Hand-over after the visit to an integrator that equips showrooms, trade halls and public offices.

They want a humanoid reception robot on a wheeled base: a life-size woman in black, white and silver armour, with a silver bob. She drives up, looks at the visitor, blinks, speaks with a moving mouth, smiles, points the way and leads people there. The legs needn't walk. They will take 50 a year, each fitted to one customer's site, and their own technicians look after them.

- Eye level between 1.4 and 1.8 m. The soles stand no more than 120 mm above the floor, so that she doesn't look like a statue on a box.
- Base within a 630 mm circle, for 700 mm doorways. Mass 60 kg at most, for two people and a van lift.
- 1 m/s on the flat, and 1:12 ramps. Six hours on a charge, on a 24 V system.
- The sites' docks are fixed: two sprung tongues 124 mm apart that make contact 11 mm above the floor, and an infrared beacon.
- She must stop before a stair edge at full speed, and stand a 100 N push at shoulder height from any side.
- Each hand carries 0.2 kg through any gesture. Poses are held for seconds, not minutes.
- Indoors, 10 to 35 °C, polished floors. A drink spilt over the feet must do no harm.
- One technician changes the battery or a drive wheel in 15 minutes, without taking the figure off the base.
- ISO 13482, with an emergency stop.

Works cost should stay under €14,000, with tooling written off over the first 100 robots.

We have a general machine and assembly shop with a paint booth and an electronics bench. Regular suppliers do castings, forgings, mouldings, sheet metal, welded frames, formed plastics, printed parts in plastic and metal, textiles, springs and circuit boards.

---

**What the figure asks of the base**

I allow 54 kg, a weight of 530 N. A 1:12 ramp asks 530 × 0.083 = 44 N of drive. The hard case is the push: 100 N at the shoulder axis, 1,390 mm up, is 139 N m, which needs a foot 139 / 530 = 262 mm out on every side. Castors so far out don't fit a 630 mm circle. With the feet I can place, ballast would have to bring the robot to about 85 kg. So wheels and castors alone can't meet this target within the other two, and I look for the best stance in a small base.

**Wheels beside the feet**

Two driven wheels and one castor would be cheapest. But three supports on a circle have a tipping lever of half its radius, about 130 mm even at the size limit. I put the driven wheels on the centre line, 410 mm apart, and four swivel castors on a 223 mm radius. Less their 17 mm of trail, these give 166 mm fore and aft.

The wheels are 130 mm hub motors, taller than any permitted sole height. They therefore stand outside the feet, under a raised rim, and the soles rest in a dish 97 mm above the floor. Each motor gives 5 N m continuously: 2 × 5 / 0.065 = 154 N, against the ramp's 44 N.

Six supports need springing. Each wheel sits in a milled trailing arm under a coil spring, and can fall 12.4 mm and rise 10.3 mm. The foot and crest of a ramp need about 8 mm. A tyre carries about 130 N on the flat and 90 N at the ramp's foot, so a friction of 44 / 180 = 0.24 is enough. Independent arms would let the figure heel onto its castors, 111 mm out at worst. I pin both arms to one 16 mm steel shaft, so that sideways it stands on the wheels, 205 mm out.

**Two plates with the heavy things between them**

An 8 mm steel chassis plate and an 8 mm steel deck stand 46 mm apart on turned pillars. The 24 V, 20 Ah pack, 44 mm high, slides in between. It holds 480 Wh, or 80 W for six hours; computers, sensors and fan take about 37 W of that.

The cover is vacuum-formed from 5 mm ABS. It needs one tool, its dish has 12° of draft, and no seam crosses the wet floor. Two pipes drain the dish through both plates, and the deck's cable ways have 4 mm collars.

The dock contacts hang under the chassis on nylon shoes, with their faces at 11 mm. The hatch behind them is at 13 mm.

**A steel skeleton inside two slim legs**

A single central post would stand in plain view in the gap between the shins. I hide a 32 × 2 mm steel tube in each leg, 144 mm apart; motor power and the stop circuit go up one, 12 V and Ethernet up the other. A milled aluminium bridge clamps both at the hips and carries a spine of the same tube and the shoulder beam. Under the 100 N push each leg's foot sees 100 × 1,304 / 2 = 65,200 N mm. With a section modulus of 1,331 mm³ that is 49 MPa, low for S235. Eye level comes to 1,597 mm.

**Armour without moulds**

Shells, armour and small mechanism parts make 98 different nylon pieces. Moulds at only €5,000 each would add €4,900 to each of the first 100 robots, a third of the cost aim. I have them sintered in PA12, with 3 mm walls on legs and trunk and 2.5 mm on the arms, and painted where they show. Most ornaments are separate pieces, bonded on.

**Arms that gesture**

I allow 1.1 kg for the upper arm, 0.55 for the forearm, 0.35 for the hand and 0.2 for the load, at 125, 350, 520 and 530 mm. Held straight out, they ask 6.1 N m at the shoulder.

- Shoulder pitch: 12 mN m × 800 × 0.62 = 6.0 N m continuous, 10 at the peak.
- Shoulder roll: 5.9 N m needed at 78°, from 6.0 continuous and 8 peak.
- Elbow and upper-arm twist: 2.0 N m needed at worst, from 2.0 continuous; peaks are 4 and 3.
- Forearm twist: under 0.1 N m needed, from 0.5.

The peaks cover poses of seconds; how warm the servos get in them at 35 °C has to be measured. Larger drives would make the arms thicker and heavier.

Hung straight on its servo and held out to the side, the arm would load the output with about 7 N m of bending. Instead, pitch and both twists turn shafts in pairs of thin bearings in turned housings. At the shoulder the bearing centres are 14 mm apart, so each carries about 520 N, against a static rating near 2.9 kN. Roll and elbow servos lie in bent aluminium forks, with a bearing opposite the horn. The shoulder fork's driven cheek, 30 × 4 mm at its root, sees 8,000 / 600 = 13 MPa at the roll servo's peak.

Each finger has one winch servo in the palm, a tendon to shut it and an elastic cord to open it.

**A face that moves**

The neck yaws on the same bearing set as the upper arm. Two servos with push rods tilt the head: together they nod it, against each other they lean it. With 2.5 kg centred 80 mm above the joint, 27° asks 0.9 N m, against 1.3 rated. Both eyes share a cradle and a link bar, and each lid has its own servo. The silicone skin is held by magnets, so it peels off for service once the mouth's cords are undone. The jaw takes the chin with it, and two cords lift the corners of the mouth.

**Leads through the joints**

The hollow shafts have bores of 14, 9 and 6.5 mm. The plugs measure 12.6, 8.2 and 5.7 mm across their corners, so ready-made leads pass through. Five servo chains carry 24 V and data, each with a 2 A fuse.

**Stopping**

Spring-applied brakes give 2 × 4 / 0.065 = 123 N, which stops 54 kg from 1.12 m/s in 275 mm. Two sensors on the camera post see the floor about 368 mm ahead of the castors. Each contact of the stop button drops one motor relay and one safe-stop channel. A rubber safety edge on the chassis rim drops both relays.

**Building and reaching it again**

The order is chassis and suspension, deck with castors, leg tubes, cover, drawer and boots. Wheels and electronics hatch go in from below; frame, drives, shells, arms and head follow.

For the battery, the tail cap and two drawer screws come off, and the drawer pulls out at the back. For a wheel, the robot is jacked up and the hatch let down to unplug the wheel's lead. Two M5 screws then free a cap, and the wheel drops through the chassis. Arms and legs stay on. A service stand must do the lifting, locked to the chassis before she leaves the floor and clear of hatch and wheels, and keep her from tipping, since hands go under her full weight.

**Check against the brief**

- Eye level: met, 1,597 mm. Soles: met, 97 mm.
- Base: met, about 565 mm over the charge socket. Raised forearms reach further, so she lowers them in doorways.
- Mass: still to be weighed. I estimate 54 kg without the swing-out feet and their lock, which may add 6 kg at most.
- Speed: met, 990°/s on 130 mm wheels is 1.12 m/s. Ramp: met by calculation.
- Six hours: to be tested.
- Dock: contacts met, 124 mm apart and 11 mm up. An infrared receiver sits behind a window in the skirt; I need the beacon's signal from the buyer, and a trial at a dock.
- Stair edge: to be tested. The margin is 93 mm, or 0.08 s of reaction. Braking also lightens the tyres to about 260 − 0.38 × 123 = 213 N, so it needs a friction of 123 / 213 = 0.58, which a polished floor may not give. So the two floor sensors must look further ahead, still in line with the wheels and within their 2 m range; tests on the slickest floor, with the swing-out feet aboard, have to set how far. If so flat a view loses a polished floor, they must sit higher. Backward she only creeps.
- 100 N push: missed. She stands at most 530 × 0.166 / 1.39 = 63 N fore and aft and 78 N sideways, and the far castors lift earlier. A full 630 mm base would reach only about 74 N fore and aft; I keep the room in the doorway. To hold 100 N, feet must swing out within the 630 mm circle whenever she stands, with every line between neighbours at least 262 mm from her centre of mass, however she holds her arms; they must stop at the touch of a shoe, and a lock must stop the wheels' springs from leaning her. Whether they fit between castors and wheels, and also catch her on the move, riding just off a level floor, has to be tested; ramps would strike them, so there they must lift and the miss stays open: the buyer must be asked whether she has to stand this push on ramps too. They cost mass and money.
- 0.2 kg in the hand: to be tested. Shoulder, elbow and upper-arm twist have no continuous margin, and a fingertip pinch holds only about 35 g by estimate. The fingers need rubber pads, and stronger winch servos if even the closed fist then drops 0.2 kg.
- Emergency stop: met, a latching button at the back of the pelvis.
- 10 to 35 °C, spilt drink, 15-minute changes: to be tested.
- ISO 13482: not shown. It needs a risk assessment, and the stop circuit's performance level worked out.
- Cost: not costed. Sintered pieces, a cover from a single tool and bought drives serve it. Before release all parts and work must be priced, with the feet and a hundredth of the tooling.

Weak spots still open: arms and neck have no brakes and sink slowly after a stop, so the force with which they can pinch must be worked out, and brakes added if it can hurt. Leads pass the cuff washers and neck post in plain aluminium bores, whose mouths must be rounded. The drawer relies on threads in the battery's own case; its maker must confirm what they bear, or a strap must hold the pack.

The model that follows has none of these changes yet. It can't be released without the feet, the longer view of the floor, the finger pads, the rounded bores and the service stand.

design.py (build123d, millimetres) builds the pieces and their assembly, and ends with product, the parts list, where each made piece names the folder of its shop programs. Part 1 of 6:

FILE: design.py
"""Welcome robot: a life-size android with fixed legs on a self-driving base. It faces -y; its left hand is at +x."""

import math
from bisect import bisect
from collections import defaultdict, namedtuple
from contextlib import contextmanager
from functools import cache
from itertools import accumulate

from build123d import *


# ---------------------------------------------------------------- sizes: the skin
WALL, ARM_WALL = 3, 2.5  # sintered shells
SEAM, CLAMP_SEAM = 0.4, 1  # between two shells, and between two that clamp a leg tube
SEAM_GRIP = 5  # under the head of a screw that joins two shells
BOND = 0.12  # glue line under a plate
LAND = 0.8  # a sintered wall that runs out ends so thick
PAD, PEG_D = 1, 6  # ornaments stand on flat seats and are located by a peg

BOOT = ((94, 31, 114, -146, 48, 2.6), (114, 30, 114, -142, 49, 2.6), (134, 30, 112, -113, 47, 2.4), (160, 31, 111, -67, 43, 2.2), (200, 31, 110, -44, 41, 2.1), (257, 31, 110, -40, 41, 2.1))
SHIN = ((250, 31, 108, -40, 41, 2.1), (280, 26, 113, -44, 46, 2.1), (320, 22, 117, -47, 51, 2.1), (450, 17, 125, -51, 66, 2.1), (550, 18, 128, -55, 56, 2.2), (606, 18, 130, -57, 55, 2.2))
THIGH = ((594, 18, 129, -57, 55, 2.2), (718, 14, 140, -66, 64, 2.2), (817, 8, 153, -76, 76, 2.2), (880, 6, 157, -79, 85, 2.2), (932, 5, 158, -80, 91, 2.2))
HIP = ((880, 4, 159, -81, 87, 2.2), (950, 3, 161, -82, 95, 2.2), (1000, 3, 158, -77, 92, 2.2), (1044, 3, 149, -68, 78, 2.2), (1084, 3, 135, -56, 62, 2.2))
PELVIS = ((884, -150, 150, -42, 50, 2.4), (905, -150, 150, -62, 74, 2.4), (945, -152, 152, -79, 94, 2.4), (1000, -152, 152, -86, 100, 2.4), (1050, -143, 143, -84, 88, 2.4),
          (1100, -123, 123, -77, 71, 2.4), (1140, -105, 105, -72, 64, 2.4), (1163, -102, 102, -72, 63, 2.4))
CHEST = ((1152, -102, 102, -72, 63, 2.4), (1204, -110, 110, -79, 69, 2.5), (1250, -117, 117, -85, 77, 2.7), (1290, -121, 121, -87, 82, 2.8), (1340, -123, 123, -82, 83, 3), (1390, -124, 124, -68, 73, 3),
         (1420, -120, 120, -56, 61, 2.9), (1436, -106, 106, -48, 52, 2.7), (1445, -80, 80, -44, 47, 2.4), (1452, -54, 54, -42, 44, 2.1), (1462, -43, 43, -41, 42, 2))
LEG_X, BOOT_TOP, KNEE_Z, CROTCH_Z, WAIST_Z, CHEST_TOP = 72, 254, 600, 888, 1158, 1453
HIP_EDGE = ((0, 922), (68, 922), (98, 911), (131, 890), (152, 922), (170, 926))  # between thigh and hip shell
GROIN = ((12, CROTCH_Z), (135, 1078))  # between hip and pelvis shell
SHIN_RIBS, THIGH_RIBS, HIP_RIB, CLAMP_PITCH = (290, 560), (640, 860), 931, 46
HIP_SCREW = (128, 1015)
PELVIS_SCREWS = ((92, 1125), (-92, 1125), (18, 938), (-18, 938))
CHEST_SCREWS = ((88, 1180), (-88, 1180), (93, 1340), (-93, 1340))

# Armour: outlines in x and z as seen from the front; those of symmetric plates are halves
BOOT_STUD, BOOT_STUD_TURN = ((-17, 114), (15, 118), (12, 142), (-8, 138)), 35
BOOT_CREASES, BOOT_FOLD = (176, 194, 212, 230), ((60, 3), (104, 11), (104, 18), (60, 10))  # a fold stands above each crease but the last
KNEE_PLATE = ((23, 598), (23, 570), (36, 540), (48, 510), (74, 500), (100, 510), (110, 545), (116, 572), (116, 598))
KNEE_CAP = ((23, 602), (114, 602), (90, 634), (42, 664), (23, 636))
KNEE_PLATE_PEGS, KNEE_CAP_PEGS = ((40, 582), (102, 582), (74, 520)), ((38, 614), (92, 613), (44, 648))
KNEE_SEAMS = (((24.5, 577), (22, 577), (22, 570), (39, 599), (36.5, 599)), ((114, 577), (117, 577), (117, 571), (115, 571), (102, 599), (104.5, 599)))
KNEE_RIDGE, KNEE_T = ((42, 652), (80, 626), (83, 630), (46, 656)), 6
KNEE_BACK = 35  # the inner edges of plate and cap end blunt, so far before the leg's middle
SIDE_TURN = 55  # the plates at the side of the leg are drawn as seen from so far round
THIGH_STRIP = ((30, 606), (68, 606), (74, 700), (86, 800), (92, 882), (40, 882), (6, 852), (8, 770), (20, 700))
STRIP_RIBS, STRIP_RIB = ((34, 628), (34, 650), (34, 672), (50, 831), (51, 847), (52, 863)), ((0, 0), (30, 4), (30, 12), (0, 8))
THIGH_BLOCK, SHIN_BEAD = ((54, 886), (82, 886), (82, 917), (68, 917)), ((57, 591), (62, 588), (45, 550), (40, 553))
HIP_OVAL = ((44, 950), (66, 975), (68, 1025), (52, 1046), (32, 1030), (26, 980))
HIP_OVAL_RIB = ((46, 985), (56, 992), (58, 1034), (48, 1036))
THIGH_DISC, THIGH_DISC_D = (133, 795), 54
SHIN_STUD, ANKLE_STUD, THIGH_STUD, SHIN_RIVET = (76, 452), (73, 272), (70, 722), (76, 488)
THIGH_RIVETS, STRIP_RIVET = ((66, 910), (112, 884), (98, 640)), (134, 858)
BELLY_STUDS, RIB_STUDS = ((43, 1137), (-43, 1137)), ((47, 1195), (-47, 1195))
PELVIS_PLATE = ((0, 1100), (31, 1100), (36, 1058), (42, 998), (40, 966), (18, 930), (0, 928))
PELVIS_GROOVE = ((1.5, 1096), (1.5, 1008))
CROTCH_GUARD = ((0, 925), (17, 925), (17, 908), (0, 893))
NAVEL_PLATE = ((0, 1127), (24, 1127), (32, 1112), (32, 1102), (0, 1102))
BELLY_PLATE = ((0, 1156), (28, 1156), (25, 1129), (0, 1129))
BELT, BELT_LOOP = ((0, 1174), (55, 1174), (55, 1160), (0, 1160)), ((34, 1180), (42, 1180), (42, 1159), (34, 1159))
WAIST_PLATE = ((58, 1154), (88, 1154), (101, 1120), (106, 1101), (66, 1101), (58, 1128))
RIB_PLATE = ((64, 1208), (98, 1212), (92, 1178), (60, 1177), (64, 1192))
PISTON = ((46, 1118), (55, 1118), (58, 1060), (68, 1044), (62, 1032), (44, 1040), (42, 1058), (46, 1062))
HIP_CHAIN = ((90, 1097), (116, 1097), (122, 1072), (110, 1060), (106, 1040), (90, 1014), (78, 996), (68, 978), (50, 970), (45, 984), (50, 1002), (64, 1004), (76, 1026), (88, 1040), (92, 1066))
HIP_CHAIN_JOINTS = ((104, 1066), (88, 1030), (70, 1003))
GROIN_STUD = ((30, 946), (43, 940), (31, 921), (21, 927))
BREASTPLATE = ((0, 1308), (30, 1332), (62, 1350), (82, 1344), (104, 1328), (110, 1290), (108, 1240), (102, 1216), (60, 1212), (33, 1212), (30, 1176), (0, 1176))
BREAST, BREAST_R = (61, -76, 1286), 60
CUP_SLOT, CUP_LIP, CUP_SEAM = (50, 280, 50), (57, 232, 104), (54, 70, 85)  # round each cup: radius, the angle at which it begins, and its sweep
SIDE_BUCKLE, SIDE_BUCKLE_SLOT = ((96, 1322), (99, 1342), (112, 1339), (111, 1316)), ((102, 1337), (109, 1335), (109, 1331), (102, 1333))
STERNUM_VENT, STERNUM_SEAM = ((0, 1209), (7, 1209), (0, 1198)), ((0.7, 1196), (0.7, 1178))
CLASP_WINDOW, CLASP_RIB = ((62, 1383), (73, 1384), (72, 1390), (62, 1389)), ((74, 1374), (79, 1374), (80, 1358), (74, 1359))
CLASP = ((58, 1392), (76, 1394), (84, 1372), (84, 1354), (70, 1356), (70, 1376), (58, 1378))
CHEVRON = ((0, 1278), (19, 1246), (14, 1243), (0, 1258))
CAMERA_BOSS_Z, CAMERA_BOSS_D = 1228, 30
YOKE = ((0, 1312), (30, 1335), (62, 1353), (82, 1347), (86, 1372), (90, 1390), (90, 1414), (72, 1440), (70, 1470))
STRAP = ((91, 1387), (91, 1414), (73, 1440), (71, 1470), (98, 1470), (99, 1438), (110, 1414), (110, 1385))
COLLAR_SEAM = ((14, 1428), (40, 1431), (62, 1443), (61, 1444), (40, 1432.4), (14, 1429.4))
COLLAR_R, COLLAR_FRONT, COLLAR_BACK = 46, 1458, 1478
COLLAR_LEDGE_R, COLLAR_LEDGE_END = 42.2, -31  # the ledge inside it ends blunt at this y
EMBLEM_Z, EMBLEM_RING = 1408, 44
NECK_R, NECK_TOP, NECK_CLOTH = 38, 1503, 2

# ---------------------------------------------------------------- sizes: the base
SKIRT_Z, FLOOR_Z = 24, 97
SKIRT_PLAY = 1.2  # over the chassis, so that the cover seats on its posts; only a load sets the skirt down
COVER_WALL = 3.3  # 5 mm sheet, as drawn over the tool
CREST = ((-1, 8), (-0.85, 10), (-0.45, 32), (-0.05, 47), (0.5, 39), (1, 16))  # height of the rim over its edge, from the front (-1) to the back
RIM = ((276, 4, 0), (274, 40, 0), (271.8, 78, 0.02), (270, 92, 0.12), (264, 100, 0.36), (249, 100, 0.74), (228, 100, 0.96), (200, 100, 1), (150, 100, 1), (100, 100, 1))  # radius, z, share of the crest
DISH = ((100, 122), (108, 42), (163, 42), (166, -112), (122, -176), (56, -214))  # the floor's outline
DISH_DRAFT, DISH_CORNER, DISH_EDGE = 12, 18, 6
STEP = ((119, -32), (200, -32), (200, -120), (150, -196), (122, -196))  # the ledge beside each foot
STEP_Z, STEP_DRAFT = 107, 20
SONAR_TURN, SONAR_Z, SONAR_D = 24, 72, 16
SLOT_W, SLOT_H, SLOT_Z = 105, 16, 49
SOCKET_TURN, SWITCH_TURN, PANEL_Z = 230, 130, 56  # on the back of the skirt
TAIL_CAP_Y, TAIL_CAP_WALL, TAIL_CAP_LIP, TAIL_CAP_SCREW_X = 245, 6.3, 5, 52  # the cap over the battery drawer
LIDAR_Y, LIDAR_D, LIDAR_Z, LIDAR_PCD = -168, 70, 103, 51
PLINTH, PLINTH_TOP = ((47, -208), (47, -142), (23, -126), (20, -95)), 124
POST_Y, POST_W, POST_D, POST_WALL, POST_TOP = -112, 28, 20, 2, 314
CAMERA_W, CAMERA_D, CAMERA_H, CAMERA_Z, CAMERA_BACK = 126, 40, 26, 333, -95
USB_PLUG, USB_Y = (12, 6.5), POST_Y - 4  # the moulded body of the camera's USB-C plug, which passes through mount, post and foot

# Under the cover
PLATE, CHASSIS_T, DECK_T, HATCH_T = 6, 8, 8, 3  # the deck takes the legs' M8 threads
CHASSIS_CHAMFER = 0.5  # on both sides of its rim and windows
CHASSIS_D, CHASSIS_Z, DECK_D, DECK_Z, DECK_BACK = 548, SKIRT_Z - CHASSIS_T, 520, 70, 243  # the chassis is tucked under the skirt, and takes the jack
EDGE_T, EDGE_TURN = 4, 166  # the black rubber safety edge on its rim, and where that has its ends and its lead
DECK_TOP, HATCH_Z = DECK_Z + DECK_T, CHASSIS_Z - HATCH_T
WHEEL_D, WHEEL_W, TRACK, AXLE_D, BRAKE_D, BRAKE_W = 130, 36, 410, 12, 56, 8
SWING_X, SWING_W, SWING_KEEL, DROOP, BUMP = 156, 19.8, 12, 7, 6  # so many degrees let a wheel fall by 12.4 and rise by 10.3
PIVOT, SPRING_Y, SPRING_Z, BUMPER_Y = (-100, 38), -55, 33, 34  # the arms trail, so driving presses the wheels down
# Both arms are pinned to one shaft: the wheels rise and fall together, and the figure stands sideways on their whole track
ROLL_SHAFT_D, PIVOT_D, PIVOT_BOSS, PIVOT_FLOAT, PIVOT_PIN = 16, 15, 24, 0.1, (5, 24)
BUSH_D, BUSH_L, BUSH_FLANGE_D, BUSH_FLANGE_T = 17, 9, 23, 1
# An axle lies in a slot that is open below, and a cap presses on its flat: with two screws out, the wheel drops through the chassis
AXLE_FLAT, AXLE_PLAY, AXLE_CAP_W, AXLE_CAP_T, AXLE_CAP_GAP, AXLE_CAP_SCREWS = 1, 0.1, 36, 8, 1, 24
WHEEL_WINDOW = ((152, -94), (179, -94), (179, -70), (228, -70), (228, 70), (179, 70), (179, 26), (134, 26), (134, -22), (152, -22))  # in the chassis
WHEEL_NOTCH = ((128, -36), (178, -36), (178, -74), (280, -74), (280, 74), (178, 74), (178, 26), (128, 26))  # in the deck
BUMPER_D, BUMPER_H = 10, 3
SPRING_D, SPRING_WIRE, SPRING_COILS, SPRING_FREE, SPRING_SEAT_H = 22, 3.2, 6, 46, 5  # a tyre carries 130 N on the flat, 90 at the foot of a 1:12 ramp and 60 at full droop
BLOCK_T, BLOCK_SCREWS = 20, 32
CASTOR_R, CASTOR_TURNS, CASTOR_HOLES, CASTOR_ROOM = 223, (145, 35, -145, -35), 48, 88  # as far out as they can swivel inside the skirt
PILLARS, PILLAR_D = [(s * x, y) for s in (1, -1) for x, y in ((200, 108), (24, 12), (72.5, 52), (72.5, 140))], 16  # the last two pairs guide the battery
COVER_POSTS, COVER_PROPS = ((78, 104), (-78, 104), (74, -100), (-74, -100)), ((118, 32), (-118, 32), (60, -195), (-60, -195))
DRAINS, DRAIN_D, DRAIN_PIPE_D = ((93, 72), (-93, 72)), 8, 12
# Bought boxes: x, y, width, depth, height
BATTERY, NAV_COMPUTER, WHEEL_DRIVER, CONVERTER = (0, 134, 128, 222, 44), (0, -167, 84, 110, 36), (-32, -46, 56, 84, 28), (32, -46, 56, 84, 22)
DOCK_RECEIVER = (0, -246, 90, 24, 32)
DOCK_CONTACTS, INSULATOR_D, INSULATOR_T = ((62, -243), (-62, -243)), 12, 1.5  # beside the receiver; they ride onto the sprung tongues of the dock
SHOE_W, SHOE_T, SHOE_NOSE, SHOE_RAMP, TAPE_L, TAPE_T = 25, 3.5, 19, 8, 130, 0.5  # shoes hold them 2 below all steel, and tape covers the hatch in their tracks
DROP_R, DROP_TURNS = 256, (67, -67, 161, -161)  # drop sensors outside the wheels' tracks, and behind the castors
FLOOR_SENSOR, FLOOR_SENSOR_D, FLOOR_SENSOR_L, FLOOR_AIM = (24, -126, 301), 10, 11, (24, 34)  # two more look outward and down, at the floor 360 ahead of the castors
CABLE_WAYS, CABLE_WAY_D = ((0, -144), (122, 100), (-122, 100)), 28
POWER_BOARD, POWER_BOARD_Y, HUB_BOARD, SERVO_BOARD, BOARD = (124, 96), 184, (96, 60), (24, 72), 1.6
STANDOFF_L = 6
# Battery and power board ride on one drawer, which pulls out at the back
DRAWER_T, DRAWER_W, DRAWER_FOOT, DRAWER_SCREW_X = 2, 84, 17, 30
DRAWER_WAY_D, DRAWER_BUSH_BORE = 24, 20  # the battery's XT60 plug, 16.9 across its corners, passes the bush
# Computer, wheel driver and converter stand on a hatch under the chassis
HATCH_STEP, HATCH_SCREWS, HATCH_GAP, HATCH_LAP, HATCH_END = -126, (-218, -116, -14), 2, 15, 5  # it widens behind the step
PLUG, PLUG_PITCH, PLUG_Z, PLUG_ROOM = (12, 9, 8), 12, 10, 30  # all their plugs are in their sides, where the window has room for a plug and the bend of its lead
UNIT_PLUGS = {  # on each side of a unit, from the back
    (NAV_COMPUTER, 1): ("supply", "side drop", "rear drop", "camera", "lidar", "dock", "floor", "sonar"),
    (NAV_COMPUTER, -1): ("CAN", "side drop", "rear drop", "supervisor", "service", "Ethernet", "floor", "sonar"),
    (WHEEL_DRIVER, -1): ("left motor", "right motor", "supply", "safe stop", "CAN"),
    (CONVERTER, 1): ("trunk", "supply", "computer")}

# ---------------------------------------------------------------- sizes: the frame
TUBE_D, TUBE_WALL = 32, 2
FLANGE_D, FLANGE_T, FLANGE_PCD, FLANGE_SOCKET, FLANGE_BORE = 80, 8, 60, 5, 26
BOOT_SCREW_Y, BOOT_FLOOR = 25, 8
BRIDGE_Z, BRIDGE_T, BRIDGE_HALF = 1040, 22, 103
BEAM_Z, BEAM_T, BEAM_HALF = 1318, 12, 85
FRAME_Y, TRAY_X, SHELL_X = 42, 25, 68  # the edges of bridge and beam, and where trays and shells are screwed to them
TRAY_W, TRAY_T = 110, 2
HUB_Z, SPEECH_Z = 1262, 1262
SPEECH_COMPUTER = (90, 70, 24)
STOP_Z, STOP_Y = 1100, 80
RESET, RESET_D, RESET_DEPTH = (47, 74, STOP_Z), 16, 33
FAN_Z, FAN_Y = 1362, 68
SPEAKER, SPEAKER_W, SPEAKER_PITCH, SPEAKER_FLANGE = (76, 1076), 40, 33, 0.8
MICROPHONES, MICROPHONE_Y = ((32, 1440), (-32, 1440)), -43.2
LAMP_Y, LAMP_Z = -89, 1266

# ---------------------------------------------------------------- sizes: drives
# Bus servos: case width, ends before and behind the axis, thickness; horn diameter, height, screw circle and screw; bore; case screws; the plug, which passes the bore
Servo = namedtuple("Servo", "w near far t horn horn_h pcd screw bore mount_x mount_y mount plug")
LARGE = Servo(34, 17, 45, 40, 32, 3, 22, 3, 14, 13, -39, 4, (12, 3.8))
SMALL = Servo(28, 13, 33, 34, 23, 3, 15, 3, 9, 10, -28, 3, (7.5, 3.4))
MINI = Servo(20, 10, 25, 26, 17, 4, 11, 2, 6.5, 7, -21, 2.5, (5, 2.8))
# Each kind: case, hollow or not, grams, the motor's continuous torque in mN m, ratio, torque at the current limit, degrees a second
Gearing = namedtuple("Gearing", "size hollow grams motor ratio peak speed")
SERVOS = {"Shoulder pitch": Gearing(LARGE, True, 240, 12, 800, 10, 60), "Shoulder roll": Gearing(LARGE, False, 240, 12, 800, 8, 60),
          "Twist": Gearing(SMALL, True, 110, 4, 800, 3, 90), "Elbow": Gearing(SMALL, False, 110, 4, 800, 4, 90), "Neck": Gearing(SMALL, False, 110, 4, 800, 3, 90),
          "Forearm": Gearing(MINI, True, 42, 1.5, 500, 1, 120), "Jaw": Gearing(MINI, False, 42, 1.5, 500, 1, 150)}
GEAR_EFFICIENCY = 0.62
BEARINGS = {"6806": (30, 42, 7), "6804": (20, 32, 7), "6802": (15, 24, 5), "695": (5, 13, 4), "624": (4, 13, 5)}
# A servo turns a shaft in two bearings: spacers between them, housing diameter, its screw circle, the angles of its screws and its dowels, shaft length
Cartridge = namedtuple("Cartridge", "name servo bearing gap d pcd angle dowel_angle shaft")
SHOULDER_DRIVE = Cartridge("Shoulder", LARGE, "6806", 7, 56, 49, 25, 0, 39)
TWIST_DRIVE = Cartridge("Twist", SMALL, "6804", 10, 44, 38, 60, 40, 31)
FOREARM_DRIVE = Cartridge("Forearm", MINI, "6802", 8, 36, 30, 45, 72, 26)
HORN_RECESS, DOWEL_D, DOWEL_L, DOWEL_OUT = 1.5, 2, 6, 2.5  # the shaft's end centres the horn; two dowels at each end carry the torque
DOWEL_PRESS, DOWEL_PLAY, DOWEL_POSITION = 0.02, 0.05, 0.05  # reamed so tight in one piece and so loose in its mate, each hole within a zone of this diameter
LIP, K5 = 2.5, 0.008  # a housing's lip; a shaft stands so much over its bearings' bore
# Bent brackets: inside width, sheet, half the legs' width, their length, round or square ends, how far the web runs on in y, and its bore.
# One with a bore is too deep for the brake as a U: it is two angles that meet in the middle of the web.
Bracket = namedtuple("Bracket", "inner t half leg round web bore", defaults=(None, None))
SHOULDER_FORK = Bracket(46, 4, 15, 27, True)
ARM_FRAME = Bracket(40, 3, 18, 91, False, (-34, 23), SMALL.horn + 2)
ELBOW_BRACKET = Bracket(34, 3, 15, 74, False, None, SMALL.bore)
ELBOW_FORK = Bracket(40, 4, 14, 74, True, (-26, 17), MINI.horn + 2)
WEB_GAP = 0.4
MICRO_EARS, CRANK, PULLEY_R = (8.5, -18.5), 16, 5.8  # micro servo: ear holes along y, horn arm, pulley groove
TENDON_ARM, MOUTH_TURN = 7, 60  # a tendon's mean lever at a finger's joint; a mouth pulley's turn for 6 of cord

# ---------------------------------------------------------------- sizes: the arms
SHOULDER_X, SHOULDER_Z, UPPER_ARM, FOREARM = 145, 1390, 250, 220
BRACKET_X, BRACKET_T, BRACKET_W, BRACKET_TOP = 79, 10, 60, 1428
TWIST_AT = 123  # the twist drive's plate, below the shoulder
ARM_SEAM, FOREARM_SEAM = 196, ELBOW_FORK.leg + FOREARM_DRIVE.shaft
SHOULDER_R, ARM_SEAM_R, ELBOW_R, CUFF_R = 41, 38, 37, 32.5
ARM_PANEL, PANEL_T = ((0.5, 50), (0.5, -24), (15, -60), (13, -116), (21, -168), (33, -195), (60, -195), (60, 50)), 2
PANEL_SCREWS, PANEL_SPIGOT_D, PANEL_GRIP = ((38, 12, 0), (35, 12, -184)), 9, 2  # where their heads bear, above and below the sleeve
PANEL_FLOAT = 0.5  # the upper spigot places the panel; the lower one has so much room each way in a slot
CLOTH, SLEEVE_NECK, SLEEVE_END, ELBOW_SLEEVE_END = 0.5, 42, 160, 55  # stretch sleeves: how far they reach inward and down from the shoulder, and forward from the elbow
FOLDS, FOLD_AT, FOLD_PITCH, FOLD_H, FOLD_T = 3, 46, 5, 9.5, 1.4  # the cloth that a straight arm needs lies folded in the crook
SHOULDER_OVAL, SHOULDER_SLIT = ((22, -16), (33, -16), (33, -48), (22, -48)), ((26.5, -22), (28.5, -22), (28.5, -42), (26.5, -42))
CAP_R, CAP_T, CAP_REACH = 44, 2, 5
CAP_KEY_WAY = (6.5, 34)  # the notch for the key in the wall beside the chest: width, and where it begins
ARM_SCREWS, ARM_FRAME_SCREWS = ((27, -62), (-27, -62), (29, -138), (-29, -138)), (-62, -100)
ELBOW_COVER_SCREW, FOREARM_SCREWS = 44, (-42, -51)
ELBOW_LIP, FOREARM_LIP = 11, 12  # under the sleeve the covers' lips end blunt, so far above and below the elbow
FOREARM_INSET = ((-4, -62), (20, -62), (24, -82), (20, -99), (-5, -99), (-8, -82))
CUFF_INSET, CUFF_RING_Z, CUFF_RING_D = ((14, -2), (17, -30), (11, -54)), -34, 20
CUFF = ((-120, -27, 27, -20, 20, 2), (-90, -27.5, 27.5, -22.5, 22.5, 2), (-45, -30, 30, -28.5, 28.5, 2), (0, -32.3, 32.3, -32.3, 32.3, 2))
WRIST_D, WRIST_DEPTH, WRIST_GRIP, CUFF_END, CUFF_WASHER = 30, 12, 3.5, 7, 2
WRIST_ROOM = 0.5  # over the spigot's end, so that the palm seats on the cuff's rim
PALM = ((-92, -37, 37, -9, 10, 3.5), (-78, -38, 38, -13, 13, 3.6), (-55, -38, 38, -15, 15, 3.6), (-28, -35, 36, -17, 16, 3.2), (0, -27, 27, -20, 20, 2.1))
FINGER_PITCH, KNUCKLE_Z = 18.5, -90
PHALANGES = {"Long phalanx": 40, "Short phalanx": 32, "Middle phalanx": 25, "Finger tip": 20}
FINGER_R, FLEX, TONGUE, FINGER_PIN = (8.2, 7.6, 7, 6.2), (86, 105, 78), 7, 2
KNUCKLE_LIP, PALM_LIP, THUMB_LIP = 5, 3, 4  # the back of a link ends blunt, so far from a joint
CORD_CLAMP = (0, 2.5, -12.5)  # in a finger's tip
# The elastic cord is knotted in the palm and in each link, so far from the joint at its root, and clamped in the tip
PALM_KNOT, KNOTS, KNOT_D = 16, {"Long phalanx": 16, "Short phalanx": 13.5, "Middle phalanx": 13, "Finger tip": -CORD_CLAMP[2]}, 4.2
THUMB, THUMB_WAY, THUMB_BACK, THUMB_FLEX = (42, -8, -38), (-0.5, 0.2, 0.84), (0.45, 0.89, 0.06), 72
FINGER_SERVO_PITCH, FINGER_SERVO_Z, THUMB_SERVO, LID_SCREWS = 13.5, -56, (5, -26), ((23, -23), (-23, -23))
ROLL_REST, ROLL_END = 8, 78  # the arm hangs so far out beside the chest, and rises so far
ROLL_POSE, ELBOW_POSE = 14, 96
# The pose: shoulder pitch, roll, upper-arm twist (inward), elbow, forearm twist (palm up), fingers, thumb
POSE = {1: (0, ROLL_POSE, -4, ELBOW_POSE, 45, 16, 12), -1: (0, ROLL_POSE, 16, ELBOW_POSE, -8, 13, 12)}

# ---------------------------------------------------------------- sizes: the head, from the centre of the neck's joint
NECK_Z, HEAD_TURN = 1510, 6
CHIN = ((-18, -13, 13, -65, 40, 2.2), (-15, -23, 23, -73, 40, 2.2))
HEAD = ((-9, -33, 33, -77, 40, 2.2), (9, -46, 46, -78, 45, 2.2), (27, -55, 55, -79, 60, 2.3), (42, -60, 60, -79, 72, 2.4), (62, -63, 63, -77, 83, 2.4), (87, -65, 65, -72, 90, 2.4),
        (112, -66, 66, -79, 90, 2.4), (135, -64, 64, -77, 84, 2.3), (160, -56, 56, -67, 70, 2.2), (178, -43, 43, -51, 53, 2.1), (188, -30, 30, -37, 39, 2))
SKIN, SKULL, SKIN_TOP, THROAT_R = 3.5, 2.5, 172, 47
SKIN_DRAFT = 4  # of the skin's edges under the wig and at the throat, where the halves of its mould shut
CHEEK, CHEEK_T = ((18, 16), (30, 4), (70, 4), (70, 50), (44, 50), (36, 45), (18, 45)), 2  # where the skin is thin, and lies free to stretch
EYE_X, EYE_Y, EYE_Z, EYE_R = 31, -55, 87, 13
EYE_OPENING = ((18, 84), (23, 90), (31, 92.5), (39, 91.5), (45, 87.5), (39, 83), (30, 81.5), (23, 82))
LASHES = ((18, 85.5), (23, 91), (31, 93.3), (39, 92.3), (45, 88.6), (50, 90), (41, 94.6), (31, 95.6), (22, 93))
BROW = ((13, 102.5), (26, 105), (39, 105.5), (50, 101), (40, 108.5), (26, 108.5), (13, 106))
NOSE = ((30, 0, 7), (37, 2.5, 7.5), (42, 12, 8), (48, 18, 8), (54, 16.5, 8), (68, 10, 8), (84, 5.5, 8), (98, 3, 9), (114, 0, 10))  # z, height, half width
# Swellings of the face: x, z, height, half width, half height
FEATURES = ((10.5, 44, 4.5, 5, 5), (0, 22, 3, 24, 15), (5.5, 25, 4, 10, 3.8), (0, 15, 6.5, 13, 4.8), (0, -6, 3, 15, 8), (38, 58, 3, 18, 16), (28, 105, 1.5, 20, 5))
MOUTH_Z, MOUTH_W = 20.5, 38
# Magnets in skull and jaw hold steel keepers that are cast into the skin, with 5 N each: degrees round from the front, and z
SKULL_MAGNETS = [(0, 152), (0, 52), *((s * turn, z) for s in (1, -1) for turn, z in ((28, 128), (76, 125), (76, 62), (22, 57)))]
JAW_MAGNETS = ((7.5, 8), (-7.5, 8))
MAGNET_D, MAGNET_T, KEEPER_D, KEEPER_T, KEEPER_DEPTH = 8, 3, 16, 0.5, 0.8
KEEPER_HOLES, KEEPER_HOLE_D, KEEPER_PCD = 8, 2.2, 12  # the silicone runs through them
MOUTH_TAB, MOUTH_TAB_D = (23, -66, 25), 5  # the eye of the tab at each corner of the mouth
WIG = ((-31, -88, 88, -46, 90, 2.2), (-23, -97, 97, -54, 98, 2.2), (-5, -101, 101, -58, 102, 2.2), (30, -102, 102, -62, 104, 2.2), (85, -98, 98, -74, 104, 2.2), (135, -89, 89, -86, 98, 2.2),
       (168, -77, 77, -78, 84, 2.1), (190, -59, 59, -60, 66, 2), (204, -35, 35, -36, 40, 2), (209, -14, 14, -14, 16, 2))
BRAID, BRAID_R, BRAID_LINKS = ((60, -57, 112), (62, -48, 20)), 6, 12  # beside the left cheek
HAIRLINE = ((0, 161), (26, 155), (47, 132), (57, 100), (60, 63), (58, 25), (56, -40))
# Inside the head
SIDE_X, SIDE_T = 35, 2
SIDE_PLATE = ((-20, 22), (20, 22), (26, 34), (26, 66), (42, 80), (42, 128), (32, 146), (-38, 138), (-42, 108), (-27, 106), (-27, 62), (-51, 56), (-51, 40), (-20, 34))
CROSS_W, CROSS_L, CROSS_T, LUG_T = 16, 24, 10, 4.7
NECK_POST_Z, NECK_POST_T, YOKE_Z, YOKE_T, YOKE_SCREW_Y = -31, 6, 22, 8, 11
ANCHOR, TILT_AXIS, TILT_CRANK, CRANK_T, STUD_H = (12, 28), (26, 92), 24, 4, 8
JAW_AXIS, JAW_T, JAW_OPEN = (-2, 45), 5, 15
LID_LEVER, LID_ANGLE, ROD_L, ROD_W, ROD_T, ROD_EYE = 18, 50, 36, 6.4, 2.5, 3.3
EYE_HUB, LID_BUSH, LID_SPINDLE = (5, 8, 2), (3.03, 5, 6), 10  # a shoulder screw on each side of the hub carries the cradle and a lid's bronze bush
PITCH_LUG, PITCH_LEAN = (-32, EYE_Z), 16
MOUTH_SERVO, SPACER_AT = (-26, 130), (14, 140)
CORD_EYES = (((48, -37, 62), (0.2, 0.5, 1)), ((39, -54, 38), (1, 1, 1.3)))  # in the skull, with their ways: the cord draws the corner of the mouth up and outward
EYE_FRAME_Z, EYE_FRAME_SCREWS, HEAD_BOARD_Y = 116, (-35, -21), -26
SKULL_MOUNTS, SKULL_SCREWS = ((28, 138), (10, 66)), ((22, 165), (-22, 165), (51, 76), (-51, 76))


# ---------------------------------------------------------------- modelling helpers

X, Y, Z = Vector(1, 0, 0), Vector(0, 1, 0), Vector(0, 0, 1)
BOTH = (1, -1)
ON_FLOOR = (Align.CENTER, Align.CENTER, Align.MIN)
CLEARANCE = {2: 2.4, 2.5: 2.9, 3: 3.4, 4: 4.5, 5: 5.5, 6: 6.6, 8: 9}
PITCH = {2: 0.4, 2.5: 0.45, 3: 0.5, 4: 0.7, 5: 0.8, 6: 1, 8: 1.25}
PILOT = {2: 1.6, 2.2: 1.7, 2.9: 2.3, 3.5: 2.8}  # for thread-forming screws


def sin(degrees):
    return math.sin(math.radians(degrees))


def cos(degrees):
    return math.cos(math.radians(degrees))


def corners(x, y):
    return [(a * x, b * y) for a in BOTH for b in BOTH]


def on_circle(d, angle=45):
    """Four places on a circle, mirrored about both axes."""
    return corners(d / 2 * cos(angle), d / 2 * sin(angle))


def symmetric(points):
    """A whole outline from its half at +x."""
    return [*points, *((-x, v) for x, v in reversed(points) if x)]


def pair(points):
    """An outline at +x, and its mirror image."""
    return [[(s * x, v) for x, v in points] for s in BOTH]


def rod(d, a, b):
    a, b = Vector(a), Vector(b)
    return Solid.make_cylinder(d / 2, (b - a).length, Plane(a, z_dir=b - a))


def block(x0, x1, y0, y1, z0, z1):
    return Solid.make_box(abs(x1 - x0), abs(y1 - y0), abs(z1 - z0), Plane((min(x0, x1), min(y0, y1), min(z0, z1))))


def ball(r, at=(0, 0, 0), pole=X):
    return Solid.make_sphere(r, Plane(at, z_dir=pole))


def outline(points, r=0):
    """A flat face through points, its corners rounded by r where the sides leave room."""
    points, edges, ends = [Vector(p) for p in points], [], []
    for a, b, c in zip(points[-1:] + points, points, points[1:] + points[:1]):
        u, v = (a - b).normalized(), (c - b).normalized()
        angle = u.get_angle(v) / 2
        back = min(r * cos(angle) / sin(angle), 0.48 * (a - b).length, 0.48 * (c - b).length) if angle < 89 else 0
        ends.append((b + u * back, b + v * back))
        edges.append([Edge.make_tangent_arc(b + u * back, -u, b + v * back)] if back else [])
    face = Face(Wire([e for k, arc in enumerate(edges) for e in (*arc, Edge.make_line(ends[k][1], ends[(k + 1) % len(ends)][0]))]))
    return face if face.normal_at().Z > 0 else -face


def facing(at, z, x=None):
    return Location(Plane(at, z_dir=z) if x is None else Plane(at, x_dir=x, z_dir=z))


def prism(points, plane, a, b, r=0):
    """An outline on a plane, from a to b along the plane's normal."""
    return Solid.extrude(plane.offset(a) * outline(points, r), plane.z_dir * (b - a))


def strut(a, b, ra, rb, plane, z0, z1):
    """A flat link with round ends about a and b."""
    a, b = Vector(a), Vector(b)
    way = (b - a).normalized()
    lean = (ra - rb) / (b - a).length
    p, q = (way * lean + Z.cross(way) * s * math.sqrt(1 - lean**2) for s in BOTH)
    rim = [Edge.make_three_point_arc(a + p * ra, a - way * ra, a + q * ra), Edge.make_line(a + q * ra, b + q * rb),
           Edge.make_three_point_arc(b + q * rb, b + way * rb, b + p * rb), Edge.make_line(b + p * rb, a + p * ra)]
    return Solid.extrude(plane.offset(z0) * Face(Wire(rim)), plane.z_dir * (z1 - z0))


def turned(profile, plane=Plane.XY, r=0):
    """A profile of (radius, z) points revolved about the plane's normal."""
    return plane * Solid.revolve(Plane.XZ * outline(profile, r), 360, Axis.Z)


def join(*solids):
    add(list(solids), clean=False)


def cut(*solids):
    for solid in solids:
        add(solid, mode=Mode.SUBTRACT, clean=False)


def cut_all(solids):
    """Cuts solids that lie clear of each other."""
    add(list(solids), mode=Mode.SUBTRACT, clean=False)


def keep(solid):
    add(solid, mode=Mode.INTERSECT, clean=False)


def hole(at, along, d, depth, **more):
    """A drilled hole. more: tap and tap_depth, ream, countersink."""
    return dict(at=list(Vector(at)), along=list(Vector(along)), d=d, depth=depth, **more)


def tapped(at, along, size, depth, through=False):
    return hole(at, along, round((size - PITCH[size]) * 20) / 20, depth + (3 if through else 3.5) * PITCH[size], tap=size, tap_depth=depth + through * 2 * PITCH[size])


def drill(holes):
    """Cuts a list of holes; threads are plain, at their major diameter."""
    bits = []
    for h in holes:
        r, depth = h["d"] / 2, h["depth"]
        size, reach = (h["tap"] / 2, h["tap_depth"]) if "tap" in h else (h.get("ream", h["d"]) / 2, depth)
        sink = h.get("countersink", 2 * size) / 2
        mouth = [(sink, 0), (size, sink - size)] if sink > size else [(size, 0)]
        bits.append(turned([(0, 0), *mouth, (size, reach), *([(r, reach), (r, depth)] if reach < depth else []), (0, depth + 0.6 * r)], Plane(h["at"], z_dir=h["along"])))
    cut(*bits)


def mirrored(part):
    with BuildPart() as other:
        join(part.mirror(Plane.YZ))
    return other.part


def arch(z, x0, x1, y0, y1, n, side, mid=0.0, count=12):
    """Points at even steps round the front (side -1) or back half of a section. n: 2 an ellipse, 3 full, 6 nearly square."""
    high = (y1 if side > 0 else y0) - mid
    turns = [k * math.pi / 200 for k in range(201)]
    fine = [((x0 + x1) / 2 + (x1 - x0) / 2 * math.copysign(abs(math.cos(t)) ** (2 / n), math.cos(t)), mid + high * (math.sin(t) ** (2 / n) if 0 < k < 200 else 0)) for k, t in enumerate(turns)]
    run = [0, *accumulate(math.dist(a, b) for a, b in zip(fine, fine[1:]))]
    spots = [(bisect(run, s := run[-1] * k / count) - 1, s) for k in range(1, count)]
    points = [fine[0], *([a + (b - a) * (s - run[i]) / (run[i + 1] - run[i]) for a, b in zip(fine[i], fine[i + 1])] for i, s in spots), fine[-1]]
    return [Vector(*p, z) for p in points]


def spline(points, side):
    """The curve through an arch's points, square to the middle plane at both ends."""
    step = ((points[1] - points[0]).length + (points[-1] - points[-2]).length) / 2
    return Edge.make_spline(points, [Y * side * step, Y * -side * step], parameters=list(range(len(points))), scale=False)


def curve(rows, steps=None):
    """A smooth curve through rows that never overshoots them: a function of the way along it, which is the first column unless steps are given."""
    marks = [0, *accumulate(steps)] if steps else [r[0] for r in rows]
    steps = [b - a for a, b in zip(marks, marks[1:])]
    rates = [[(v - u) / h for u, v in zip(a, b)] for a, b, h in zip(rows, rows[1:], steps)]
    slopes = [rates[0], *([2 * p * q / (p + q) if p * q > 0 else 0 for p, q in zip(a, b)] for a, b in zip(rates, rates[1:])), rates[-1]]

    def at(s):
        k = min(max(bisect(marks, s) - 1, 0), len(steps) - 1)
        t, h = min(max((s - marks[k]) / steps[k], 0), 1), steps[k]
        return [(1 + 2 * t) * (1 - t) ** 2 * a + t * (1 - t) ** 2 * h * p + t * t * (3 - 2 * t) * b + t * t * (t - 1) * h * q for a, b, p, q in zip(rows[k], rows[k + 1], slopes[k], slopes[k + 1])]
    return at


def even(rows, count):
    """Rows at even steps along the body's outline: a loft through uneven sections bulges."""
    steps = [math.hypot(b[0] - a[0], max(abs(v - u) for u, v in zip(a[1:5], b[1:5]))) for a, b in zip(rows, rows[1:])]
    along = curve(rows, steps)
    return [along(k * sum(steps) / (count - 1)) for k in range(count)]


def set_in(grid, wall, side):
    """A stack of arches moved inward by wall, square to their surface; the first and the last stay level."""
    out = []
    for k, row in enumerate(grid):
        below, above, moved = grid[max(k - 1, 0)], grid[min(k + 1, len(grid) - 1)], []
        for j, p in enumerate(row):
            across = Y * side if j == 0 else Y * -side if j == len(row) - 1 else row[j + 1] - row[j - 1]
            normal = (across.cross(above[j] - below[j]) * side).normalized()
            if k in (0, len(grid) - 1):
                normal = Vector(normal.X, normal.Y, 0) / max(1 - normal.Z**2, 0.3)
            moved.append(p - normal * wall)
        out.append(moved)
    return out


@cache
def body(rows, wall=0.0, side=0, gap=0.0):
    """A smooth upright solid through rows (z, x0, x1, y0, y1, n), widest at y = 0. wall: set in by so much, or grown if negative.
    side: -1 gives only the front half and 1 only the back, which begin gap from the middle."""
    laid = even(rows, 2 * len(rows) + 2)
    halves = [[spline(row, s) for row in set_in([arch(*r, s, s * gap) for r in laid], wall, s)] for s in ([side] if side else BOTH)]
    return Solid.make_loft([Wire([e[0], Edge.make_line(e[0] @ 1, e[0] @ 0)] if side else e) for e in zip(*halves)])


def half(rows, side=-1):
    return body(rows, 0.0, side)


def one_side(side, z0=-400, z1=1800, seam=SEAM):
    """All that lies before (side -1) or behind the seam."""
    return block(-300, 300, side * seam / 2, side * 300, z0, z1)


def half_shell(rows, side, z0, z1, kept=(), seam=SEAM):
    """The front or back shell of a body between two heights, open at both ends; the solids in kept stay inside it as ribs and bosses."""
    room = body(rows, WALL, side, -1.0)
    for solid in kept:
        room = room.cut(solid)
    return (half(rows, side) & one_side(side, z0, z1, seam)).cut(room)


def skin_of(solid):
    return max((f for f in solid.faces() if f.geom_type == GeomType.BSPLINE and not f.is_planar), key=lambda f: f.area)


def seat(solid, x, z, side=-1):
    """The plane that touches a body's front (or back) at x and z; its normal points outward and its y axis upward."""
    hits = [hit for f in solid.faces() for hit in f.find_intersection_points(Axis((x, side * 400, z), (0, -side, 0)))]
    point, normal = max(hits, key=lambda hit: side * hit[0].Y)
    return Plane(point, x_dir=Z.cross(normal), z_dir=normal)


def patch(solid, points, thick, r=4, turn=0, lift=BOND):
    """An armour plate that lies on a body's front half: its outline as seen from the front, or from turn degrees further round toward +x."""
    view = Plane.XZ.rotated((0, 0, turn))
    core = solid.translate(view.z_dir * (lift + thick)) & prism(points, view, -60, 400, r)
    return max(Compound(core.solids()).cut(solid.translate(view.z_dir * lift)).solids(), key=lambda s: s.center().dot(view.z_dir))


def pad(plane, d):
    """A flat seat for an ornament on a curved shell."""
    return rod(d, plane.offset(-0.1 * d - 1).origin, plane.offset(PAD).origin)


def peg_hole(plane):
    return rod(PEG_D + 0.5, plane.offset(-12).origin, plane.offset(PAD + 1).origin)


def bosses(spots, d=12):
    return [rod(d, (x, -150, z), (x, 150, z)) for x, z in spots]


def seam_holes(spots, side, size=3.5):
    """Screws that draw two shells together from behind: pilots in the front shell, deep counterbores in the back one."""
    if side < 0:
        return [rod(PILOT[size], (x, 1, z), (x, -14, z)) for x, z in spots]
    return [counterbore((x, -1, z), Y, size + 0.4, SEAM_GRIP + 1, 2.1 * size) for x, z in spots]


def counterbore(at, along, d, grip, head, reach=160):
    return turned([(0, 0), (d / 2, 0), (d / 2, grip), (head / 2, grip), (head / 2, reach), (0, reach)], Plane(at, z_dir=along))


# ---------------------------------------------------------------- base: cover

def pocket_form(points, z, height, draft, corner, grow):
    """A drafted solid that stands on an outline at z; grow moves its sides outward."""
    face = outline(points, corner)
    return Solid.make_loft([face.outer_wire().offset_2d(grow + h * sin(draft) / cos(draft)).translate((0, 0, z + h)) if grow or h else face.outer_wire().translate((0, 0, z)) for h in (0, height)], ruled=True)


@cache
def rim_form(wall):
    """Skirt and rim as a solid, set in by wall."""
    crest, count = curve(CREST), 30
    along = curve(RIM, steps := [math.dist(a[:2], b[:2]) + 12 for a, b in zip(RIM, RIM[1:])])
    rings = []
    for k in range(count):
        s, ring = k * sum(steps) / (count - 1), []
        for turn in range(90, 450, 10):
            (r0, z0), (r, z), (r1, z1) = ((p[0], p[1] + p[2] * crest(sin(turn))[1]) for p in (along(s - 1), along(s), along(s + 1)))
            inward = wall / math.hypot(r1 - r0, z1 - z0)
            r, z = r - (z1 - z0) * inward, RIM[0][1] if k == 0 else 125 if k == count - 1 else z + (r1 - r0) * inward
            ring.append((r * cos(turn), r * sin(turn), z))
        rings.append(Wire([Edge.make_spline(ring, periodic=True, parameters=list(range(37)))]))
    return Solid.make_loft(rings)


@cache
def cover_form(wall):
    """The base cover as a solid: its outside, or with wall the forming tool."""
    dish = pocket_form(symmetric(DISH), FLOOR_Z - wall, 70, DISH_DRAFT, DISH_CORNER, wall * (1 - sin(DISH_DRAFT)) / cos(DISH_DRAFT))
    dish = dish.fillet(2 + wall, dish.faces().sort_by(Axis.Z)[0].edges())
    form = rim_form(wall).cut(dish)
    form = form.fillet(DISH_EDGE - wall, max(form.faces(), key=lambda f: f.area).edges().filter_by(lambda e: e.bounding_box().min.Z > FLOOR_Z))
    ledge = pocket_form(STEP, FLOOR_Z - wall - 8, STEP_Z - FLOOR_Z + 8, -STEP_DRAFT, 12, -wall * (1 - sin(STEP_DRAFT)) / cos(STEP_DRAFT))
    ledge = ledge.fillet(DISH_EDGE - wall, ledge.faces().sort_by(Axis.Z)[-1].edges())
    return form.fuse(ledge, ledge.mirror(Plane.YZ))


@cache
def on_skirt(turn, z):
    """The plane that touches the skirt turn degrees from the front toward +x; its normal points outward."""
    out = Vector(sin(turn), -cos(turn), 0)
    point, normal = max(skin_of(cover_form(0.0)).find_intersection_points(Axis((0, 0, z), out)), key=lambda hit: hit[0].dot(out))
    return Plane(point, x_dir=Z.cross(normal), z_dir=normal)


def lidar_screws(y=LIDAR_Y):
    return [(LIDAR_PCD / 2 * cos(a), y + LIDAR_PCD / 2 * sin(a)) for a in range(0, 360, 90)]

def cover_holes():
    down = [*((s * LEG_X, 0, TUBE_D + 2) for s in BOTH), *((x, y, 11) for x, y in corners(LEG_X, BOOT_SCREW_Y)), (0, POST_Y, 38), (0, LIDAR_Y, 10),
            *((x, y, DRAIN_D) for x, y in DRAINS), *((x, y, CLEARANCE[4]) for x, y in COVER_POSTS), *((x, y, CLEARANCE[3]) for x, y in lidar_screws())]
    side = [*((s * SONAR_TURN, SONAR_Z, SONAR_D + 0.2) for s in BOTH), *((turn, SLOT_Z, 9) for turn in (-7, 0, 7)), (SOCKET_TURN, PANEL_Z, 16.2), (SWITCH_TURN, PANEL_Z, 20.5)]
    return [*(hole((x, y, FLOOR_Z), -Z, d, 5) for x, y, d in down), *(hole(on_skirt(turn, z).offset(0.5).origin, -on_skirt(turn, z).z_dir, d, 6.5) for turn, z, d in side)]


def make_base_cover():
    with BuildPart() as cover:
        join(cover_form(0.0))
        keep(block(-300, 300, -300, TAIL_CAP_Y, SKIRT_Z + SKIRT_PLAY, 200))
        cut(cover_form(COVER_WALL))
        drill(cover_holes())
    return cover.part


def tail_cap_screws():
    return [(s * TAIL_CAP_SCREW_X, DECK_BACK, DECK_Z + DECK_T / 2) for s in BOTH]


def make_tail_cap():
    """It stands on the chassis, and its lip bears the edge of the cover"""
    behind = lambda land: block(-200, 200, TAIL_CAP_Y + SEAM + land, 300, SKIRT_Z, 200)
    section = lambda wall: (rim_form(wall) & behind(0)).faces().sort_by(Axis.Y)[0]
    with BuildPart() as cap:
        join(rim_form(0.0) & behind(LAND))
        cut(rim_form(TAIL_CAP_WALL))
        extrude(cap.faces().filter_by(Plane.XZ).sort_by(Axis.Y)[0], amount=LAND, dir=-Y, clean=False)
        extrude(section(COVER_WALL + 0.3).cut(section(TAIL_CAP_WALL - 0.2)), amount=TAIL_CAP_LIP, dir=-Y, clean=False)
        join(*(rod(12, p, Vector(p) + Y * 20) for p in tail_cap_screws()))
        cut_all(counterbore(Vector(p) - Y, Y, CLEARANCE[4], SEAM_GRIP + 1, 8) for p in tail_cap_screws())
    return cap.part


def make_drain_pipe():
    """It hangs under a hole in the dish, and leads what is spilt there through deck and chassis to the floor"""
    r, bore, length = DRAIN_PIPE_D / 2, DRAIN_D / 2 + 0.5, FLOOR_Z - COVER_WALL - CHASSIS_Z
    return round_piece([(bore, 0), (bore, -length), (r - 0.5, -length), (r, 2 - length), (r, -2), (r + 2, -2), (r + 2, 0)])


def make_dock_window():
    """Of a black resin that lets infrared through."""
    with BuildPart() as window:
        join(patch(cover_form(0.0), [(x, SLOT_Z + z) for x, z in symmetric([(SLOT_W / 2, -SLOT_H / 2), (SLOT_W / 2, SLOT_H / 2)])], 2.5, 7.5))
    return window.part


def make_lidar_plinth():
    with BuildPart() as plinth:
        join(prism(symmetric(PLINTH), Plane.XY, FLOOR_Z, PLINTH_TOP, 24))
        fillet(plinth.faces().sort_by(Axis.Z)[-1].edges(), 3)
        cut(counterbore((0, LIDAR_Y, FLOOR_Z), Z, 10, LIDAR_Z - FLOOR_Z, LIDAR_D + 0.6))
        cut(block(-POST_W / 2 - 0.4, POST_W / 2 + 0.4, POST_Y - POST_D / 2 - 0.4, POST_Y + POST_D / 2 + 0.4, 0, 200))
        drill([hole((x, y, FLOOR_Z), Z, CLEARANCE[3], 10) for x, y in lidar_screws()])
    return plinth.part


def post_foot_holes():
    return [hole((0, 0, 0), Z, USB_PLUG[0] + 1, 40), *(hole((s * 23, 0, 0), Z, CLEARANCE[5], PLATE + 1) for s in BOTH)]


def post_foot_cross_holes():
    return [tapped((s * (POST_W / 2 - POST_WALL - 0.15), 0, 2 * PLATE), -X * s, 4, 6.2, True) for s in BOTH]


def post_foot_outline():
    return outline(symmetric([(30, -15), (30, 15)]), 5)


def post_foot_spigot():
    x, y = (size / 2 - POST_WALL - 0.15 for size in (POST_W, POST_D))
    return outline(symmetric([(x, -y), (x, y)]), 2)


def make_post_foot():
    with BuildPart() as foot:
        extrude(post_foot_outline(), amount=PLATE)
        extrude(post_foot_spigot().translate((0, 0, PLATE)), amount=24)
        drill([*post_foot_holes(), *post_foot_cross_holes()])
    return foot.part


POST_L = POST_TOP - DECK_TOP - PLATE


def camera_post_holes():
    return [*(hole((s * POST_W / 2, 0, PLATE), -X * s, CLEARANCE[4], 4) for s in BOTH), hole((0, POST_D / 2, POST_L - 10), -Y, CLEARANCE[3], 4)]


def make_camera_post():
    with BuildPart() as post:
        with BuildSketch():
            Rectangle(POST_W, POST_D)
            Rectangle(POST_W - 2 * POST_WALL, POST_D - 2 * POST_WALL, mode=Mode.SUBTRACT)
        extrude(amount=POST_L)
        drill(camera_post_holes())
    return post.part


def floor_sensor_place(side):
    out, down = FLOOR_AIM
    return facing((side * FLOOR_SENSOR[0], *FLOOR_SENSOR[1:]), (side * sin(out) * cos(down), -cos(out) * cos(down), -sin(down)))


def make_camera_mount():
    """Under the camera it has a pod for each floor sensor."""
    low, inside = CAMERA_Z - CAMERA_H / 2, (POST_W / 2 - POST_WALL - 0.3, POST_D / 2 - POST_WALL - 0.3)
    pods, way = [floor_sensor_place(s) for s in BOTH], (USB_PLUG[0] / 2 + 3, USB_PLUG[1] / 2 + 0.5)
    with BuildPart() as mount:
        join(prism([(-30, CAMERA_BACK - 30), (30, CAMERA_BACK - 30), (30, CAMERA_BACK + 4), (-30, CAMERA_BACK + 4)], Plane.XY, POST_TOP, low, 3))
        join(prism([(-27, low), (27, low), (27, CAMERA_Z + 8), (-27, CAMERA_Z + 8)], Plane.XZ, -CAMERA_BACK - 4, -CAMERA_BACK))
        join(*(pod * rod(FLOOR_SENSOR_D + 4, (0, 0, 0), (0, 0, -22)) for pod in pods))
        cut(block(-POST_W / 2 - 0.3, POST_W / 2 + 0.3, POST_Y - POST_D, POST_Y + POST_D, POST_TOP - 30, POST_TOP))
        join(block(-inside[0], inside[0], POST_Y - inside[1], POST_Y + inside[1], POST_TOP - 18, POST_TOP))
        cut_all(pod * rod(FLOOR_SENSOR_D + 0.2, (0, 0, 1), (0, 0, -FLOOR_SENSOR_L)) for pod in pods)
        cut(prism(symmetric([(way[0], USB_Y - way[1] - 1.5), (way[0], USB_Y + way[1])]), Plane.XY, POST_TOP - 20, low, 1))
        cut(block(-23, 23, USB_Y - 3, USB_Y + 1, low - 3, low), *(block(s * 17, s * 23, USB_Y - 4, USB_Y + 1, POST_TOP - 8, low) for s in BOTH))  # ways for the sensors' leads
        cut(rod(PILOT[2.9], (0, POST_Y + 10, POST_TOP - 10), (0, USB_Y, POST_TOP - 10)))
        drill([hole((s * 22.5, CAMERA_BACK + 4, CAMERA_Z), -Y, CLEARANCE[3], 5) for s in BOTH])
    return mount.part


# ---------------------------------------------------------------- base: chassis

WHEEL_X = TRACK / 2
AXLE_Z = WHEEL_D / 2
SWING_MID = SWING_X + SWING_W / 2
BUSH_X = SWING_X + SWING_W + PIVOT_FLOAT + BUSH_FLANGE_T  # the inner face of a pivot block
BLOCK_X = BUSH_X + BLOCK_T / 2
HATCH_FRONT = NAV_COMPUTER[1] - NAV_COMPUTER[3] / 2 - HATCH_END
BATTERY_BACK, BATTERY_Z = BATTERY[1] + BATTERY[3] / 2, SKIRT_Z + BATTERY[4] / 2
HATCH_UNITS = {"Navigation computer": NAV_COMPUTER, "Wheel driver": WHEEL_DRIVER, "Supply converter": CONVERTER}


def box_screws(w, d):
    return corners(w / 2 - 7, d / 2 - 7)


def board_screws(w, d):
    return corners(w / 2 - 4, d / 2 - 4)


def block_screws():
    return [(s * BLOCK_X, PIVOT[0] + t * BLOCK_SCREWS / 2) for s in BOTH for t in BOTH]


def round_base(r, turn, z=0):
    """A place r from the middle, turn degrees from the front toward +x; its x axis runs along the rim."""
    return Rot(0, 0, turn) * Pos(0, -r, z)


def spots_round(r, turns, offsets=((0, 0),)):
    return [tuple(round(v, 2) for v in (round_base(r, turn) * Pos(*offset)).position)[:2] for turn in turns for offset in offsets]


def castor_screws():
    return spots_round(CASTOR_R, CASTOR_TURNS, corners(CASTOR_HOLES / 2, CASTOR_HOLES / 2))


def drop_sensor_screws():
    return spots_round(DROP_R, DROP_TURNS, ((9, 0), (-9, 0)))


def window_side(y):
    """Half the width of the hatch's window."""
    x, _, w, *_ = NAV_COMPUTER if y < HATCH_STEP else CONVERTER
    return x + w / 2 + PLUG_ROOM


def hatch_outline(side, end):
    """A T round the units: side wider than the window, and end longer than the units."""
    front, step, back = NAV_COMPUTER[1] - NAV_COMPUTER[3] / 2 - end, HATCH_STEP - end, CONVERTER[1] + CONVERTER[3] / 2 + end
    narrow, wide = window_side(front) + side, window_side(back) + side
    return outline(symmetric([(narrow, front), (narrow, step), (wide, step), (wide, back)]), 4)


def hatch_screws():
    return [(s * (window_side(y) + HATCH_LAP / 2), y) for s in BOTH for y in HATCH_SCREWS]


def unit_plugs(box, side):
    """The middles of a unit's plugs by their names, from the middle of its underside."""
    names = UNIT_PLUGS.get((box, side), ())
    return {name: Vector(side * (box[2] + PLUG[0]) / 2, ((len(names) - 1) / 2 - k) * PLUG_PITCH, PLUG_Z) for k, name in enumerate(names)}


def unit_screws(*units):
    return [(x + u, y + v) for x, y, w, d, _ in units for u, v in box_screws(w, d)]


def drawer_screws():
    return [(s * DRAWER_SCREW_X, BATTERY_BACK + DRAWER_FOOT - 6) for s in BOTH]


def chassis_blank():
    """The chassis plate as the laser leaves it."""
    with BuildSketch() as blank:
        Circle(CHASSIS_D / 2)
        with Locations(*spots_round(CASTOR_R, CASTOR_TURNS)):
            Circle(CASTOR_ROOM / 2, mode=Mode.SUBTRACT)
        add([outline(window, 6) for window in pair(WHEEL_WINDOW)], mode=Mode.SUBTRACT)
        with Locations(*spots_round(DROP_R, DROP_TURNS)):
            Circle(4.5, mode=Mode.SUBTRACT)
        add(hatch_outline(0, HATCH_GAP), mode=Mode.SUBTRACT)
        with Locations(round_base(CHASSIS_D / 2, EDGE_TURN)):  # for the safety edge's lead
            RectangleRounded(10, 36, 4, mode=Mode.SUBTRACT)
        with Locations(*DOCK_CONTACTS):
            Circle(INSULATOR_D / 2, mode=Mode.SUBTRACT)
        with Locations(*DRAINS):
            Circle(DRAIN_PIPE_D / 2 + 1.5, mode=Mode.SUBTRACT)
    return blank.sketch


def chassis_holes():
    taps = [*((x, y, 4) for x, y in (*hatch_screws(), *drawer_screws())), *((x, y, 2.5) for x, y in drop_sensor_screws())]
    plain = [*((x, y, 4) for x, y in unit_screws(DOCK_RECEIVER)), *((x, y, 6) for x, y in (*PILLARS, *block_screws()))]
    return [*(tapped((x, y, CHASSIS_T), -Z, size, CHASSIS_T, True) for x, y, size in taps), *(hole((x, y, CHASSIS_T), -Z, CLEARANCE[size], CHASSIS_T + 1) for x, y, size in plain)]


def make_chassis_plate():
    with BuildPart() as plate:
        extrude(chassis_blank(), amount=CHASSIS_T)
        chamfer(plate.faces().filter_by(Plane.XY).edges(), CHASSIS_CHAMFER)
        drill(chassis_holes())
    return plate.part


def hatch_blank():
    with BuildSketch() as blank:
        add(hatch_outline(HATCH_LAP, HATCH_END))
        with Locations(*spots_round(CASTOR_R, CASTOR_TURNS)):
            Circle(CASTOR_ROOM / 2, mode=Mode.SUBTRACT)
    return blank.sketch


def hatch_holes():
    """Its screws are countersunk from below, and so are those of the units on it."""
    return [hole((x, y, 0), Z, CLEARANCE[4], HATCH_T + 1, countersink=9.2) for x, y in (*hatch_screws(), *unit_screws(*HATCH_UNITS.values()))]


def make_board_hatch():
    with BuildPart() as plate:
        extrude(hatch_blank(), amount=HATCH_T)
        drill(hatch_holes())
    return plate.part


def power_board_posts():
    return [(x, POWER_BOARD_Y + y) for x, y in board_screws(*POWER_BOARD)]


def battery_screws():
    """In x and z, in the battery's back end."""
    return [(s * 20, BATTERY_Z) for s in BOTH]


def drawer_plan(back):
    """The shelf for the power board, and the strip that runs on from it to y = back."""
    w, front, shoulder = POWER_BOARD[0] / 2 + 3, POWER_BOARD_Y - POWER_BOARD[1] / 2 - 3, POWER_BOARD_Y + POWER_BOARD[1] / 2 + 3
    return outline(symmetric([(w, front), (w, shoulder), (DRAWER_W / 2, shoulder), (DRAWER_W / 2, back)]), 3)


def drawer_holes():
    web = BATTERY_BACK + DRAWER_T
    return [*(hole((x, y, DECK_TOP + DRAWER_T), -Z, 4.2, DRAWER_T + 1) for x, y in power_board_posts()), *(hole((x, y, SKIRT_Z), Z, CLEARANCE[4], DRAWER_T + 1) for x, y in drawer_screws()),
            *(hole((x, web, z), -Y, CLEARANCE[4], DRAWER_T + 1) for x, z in battery_screws())]
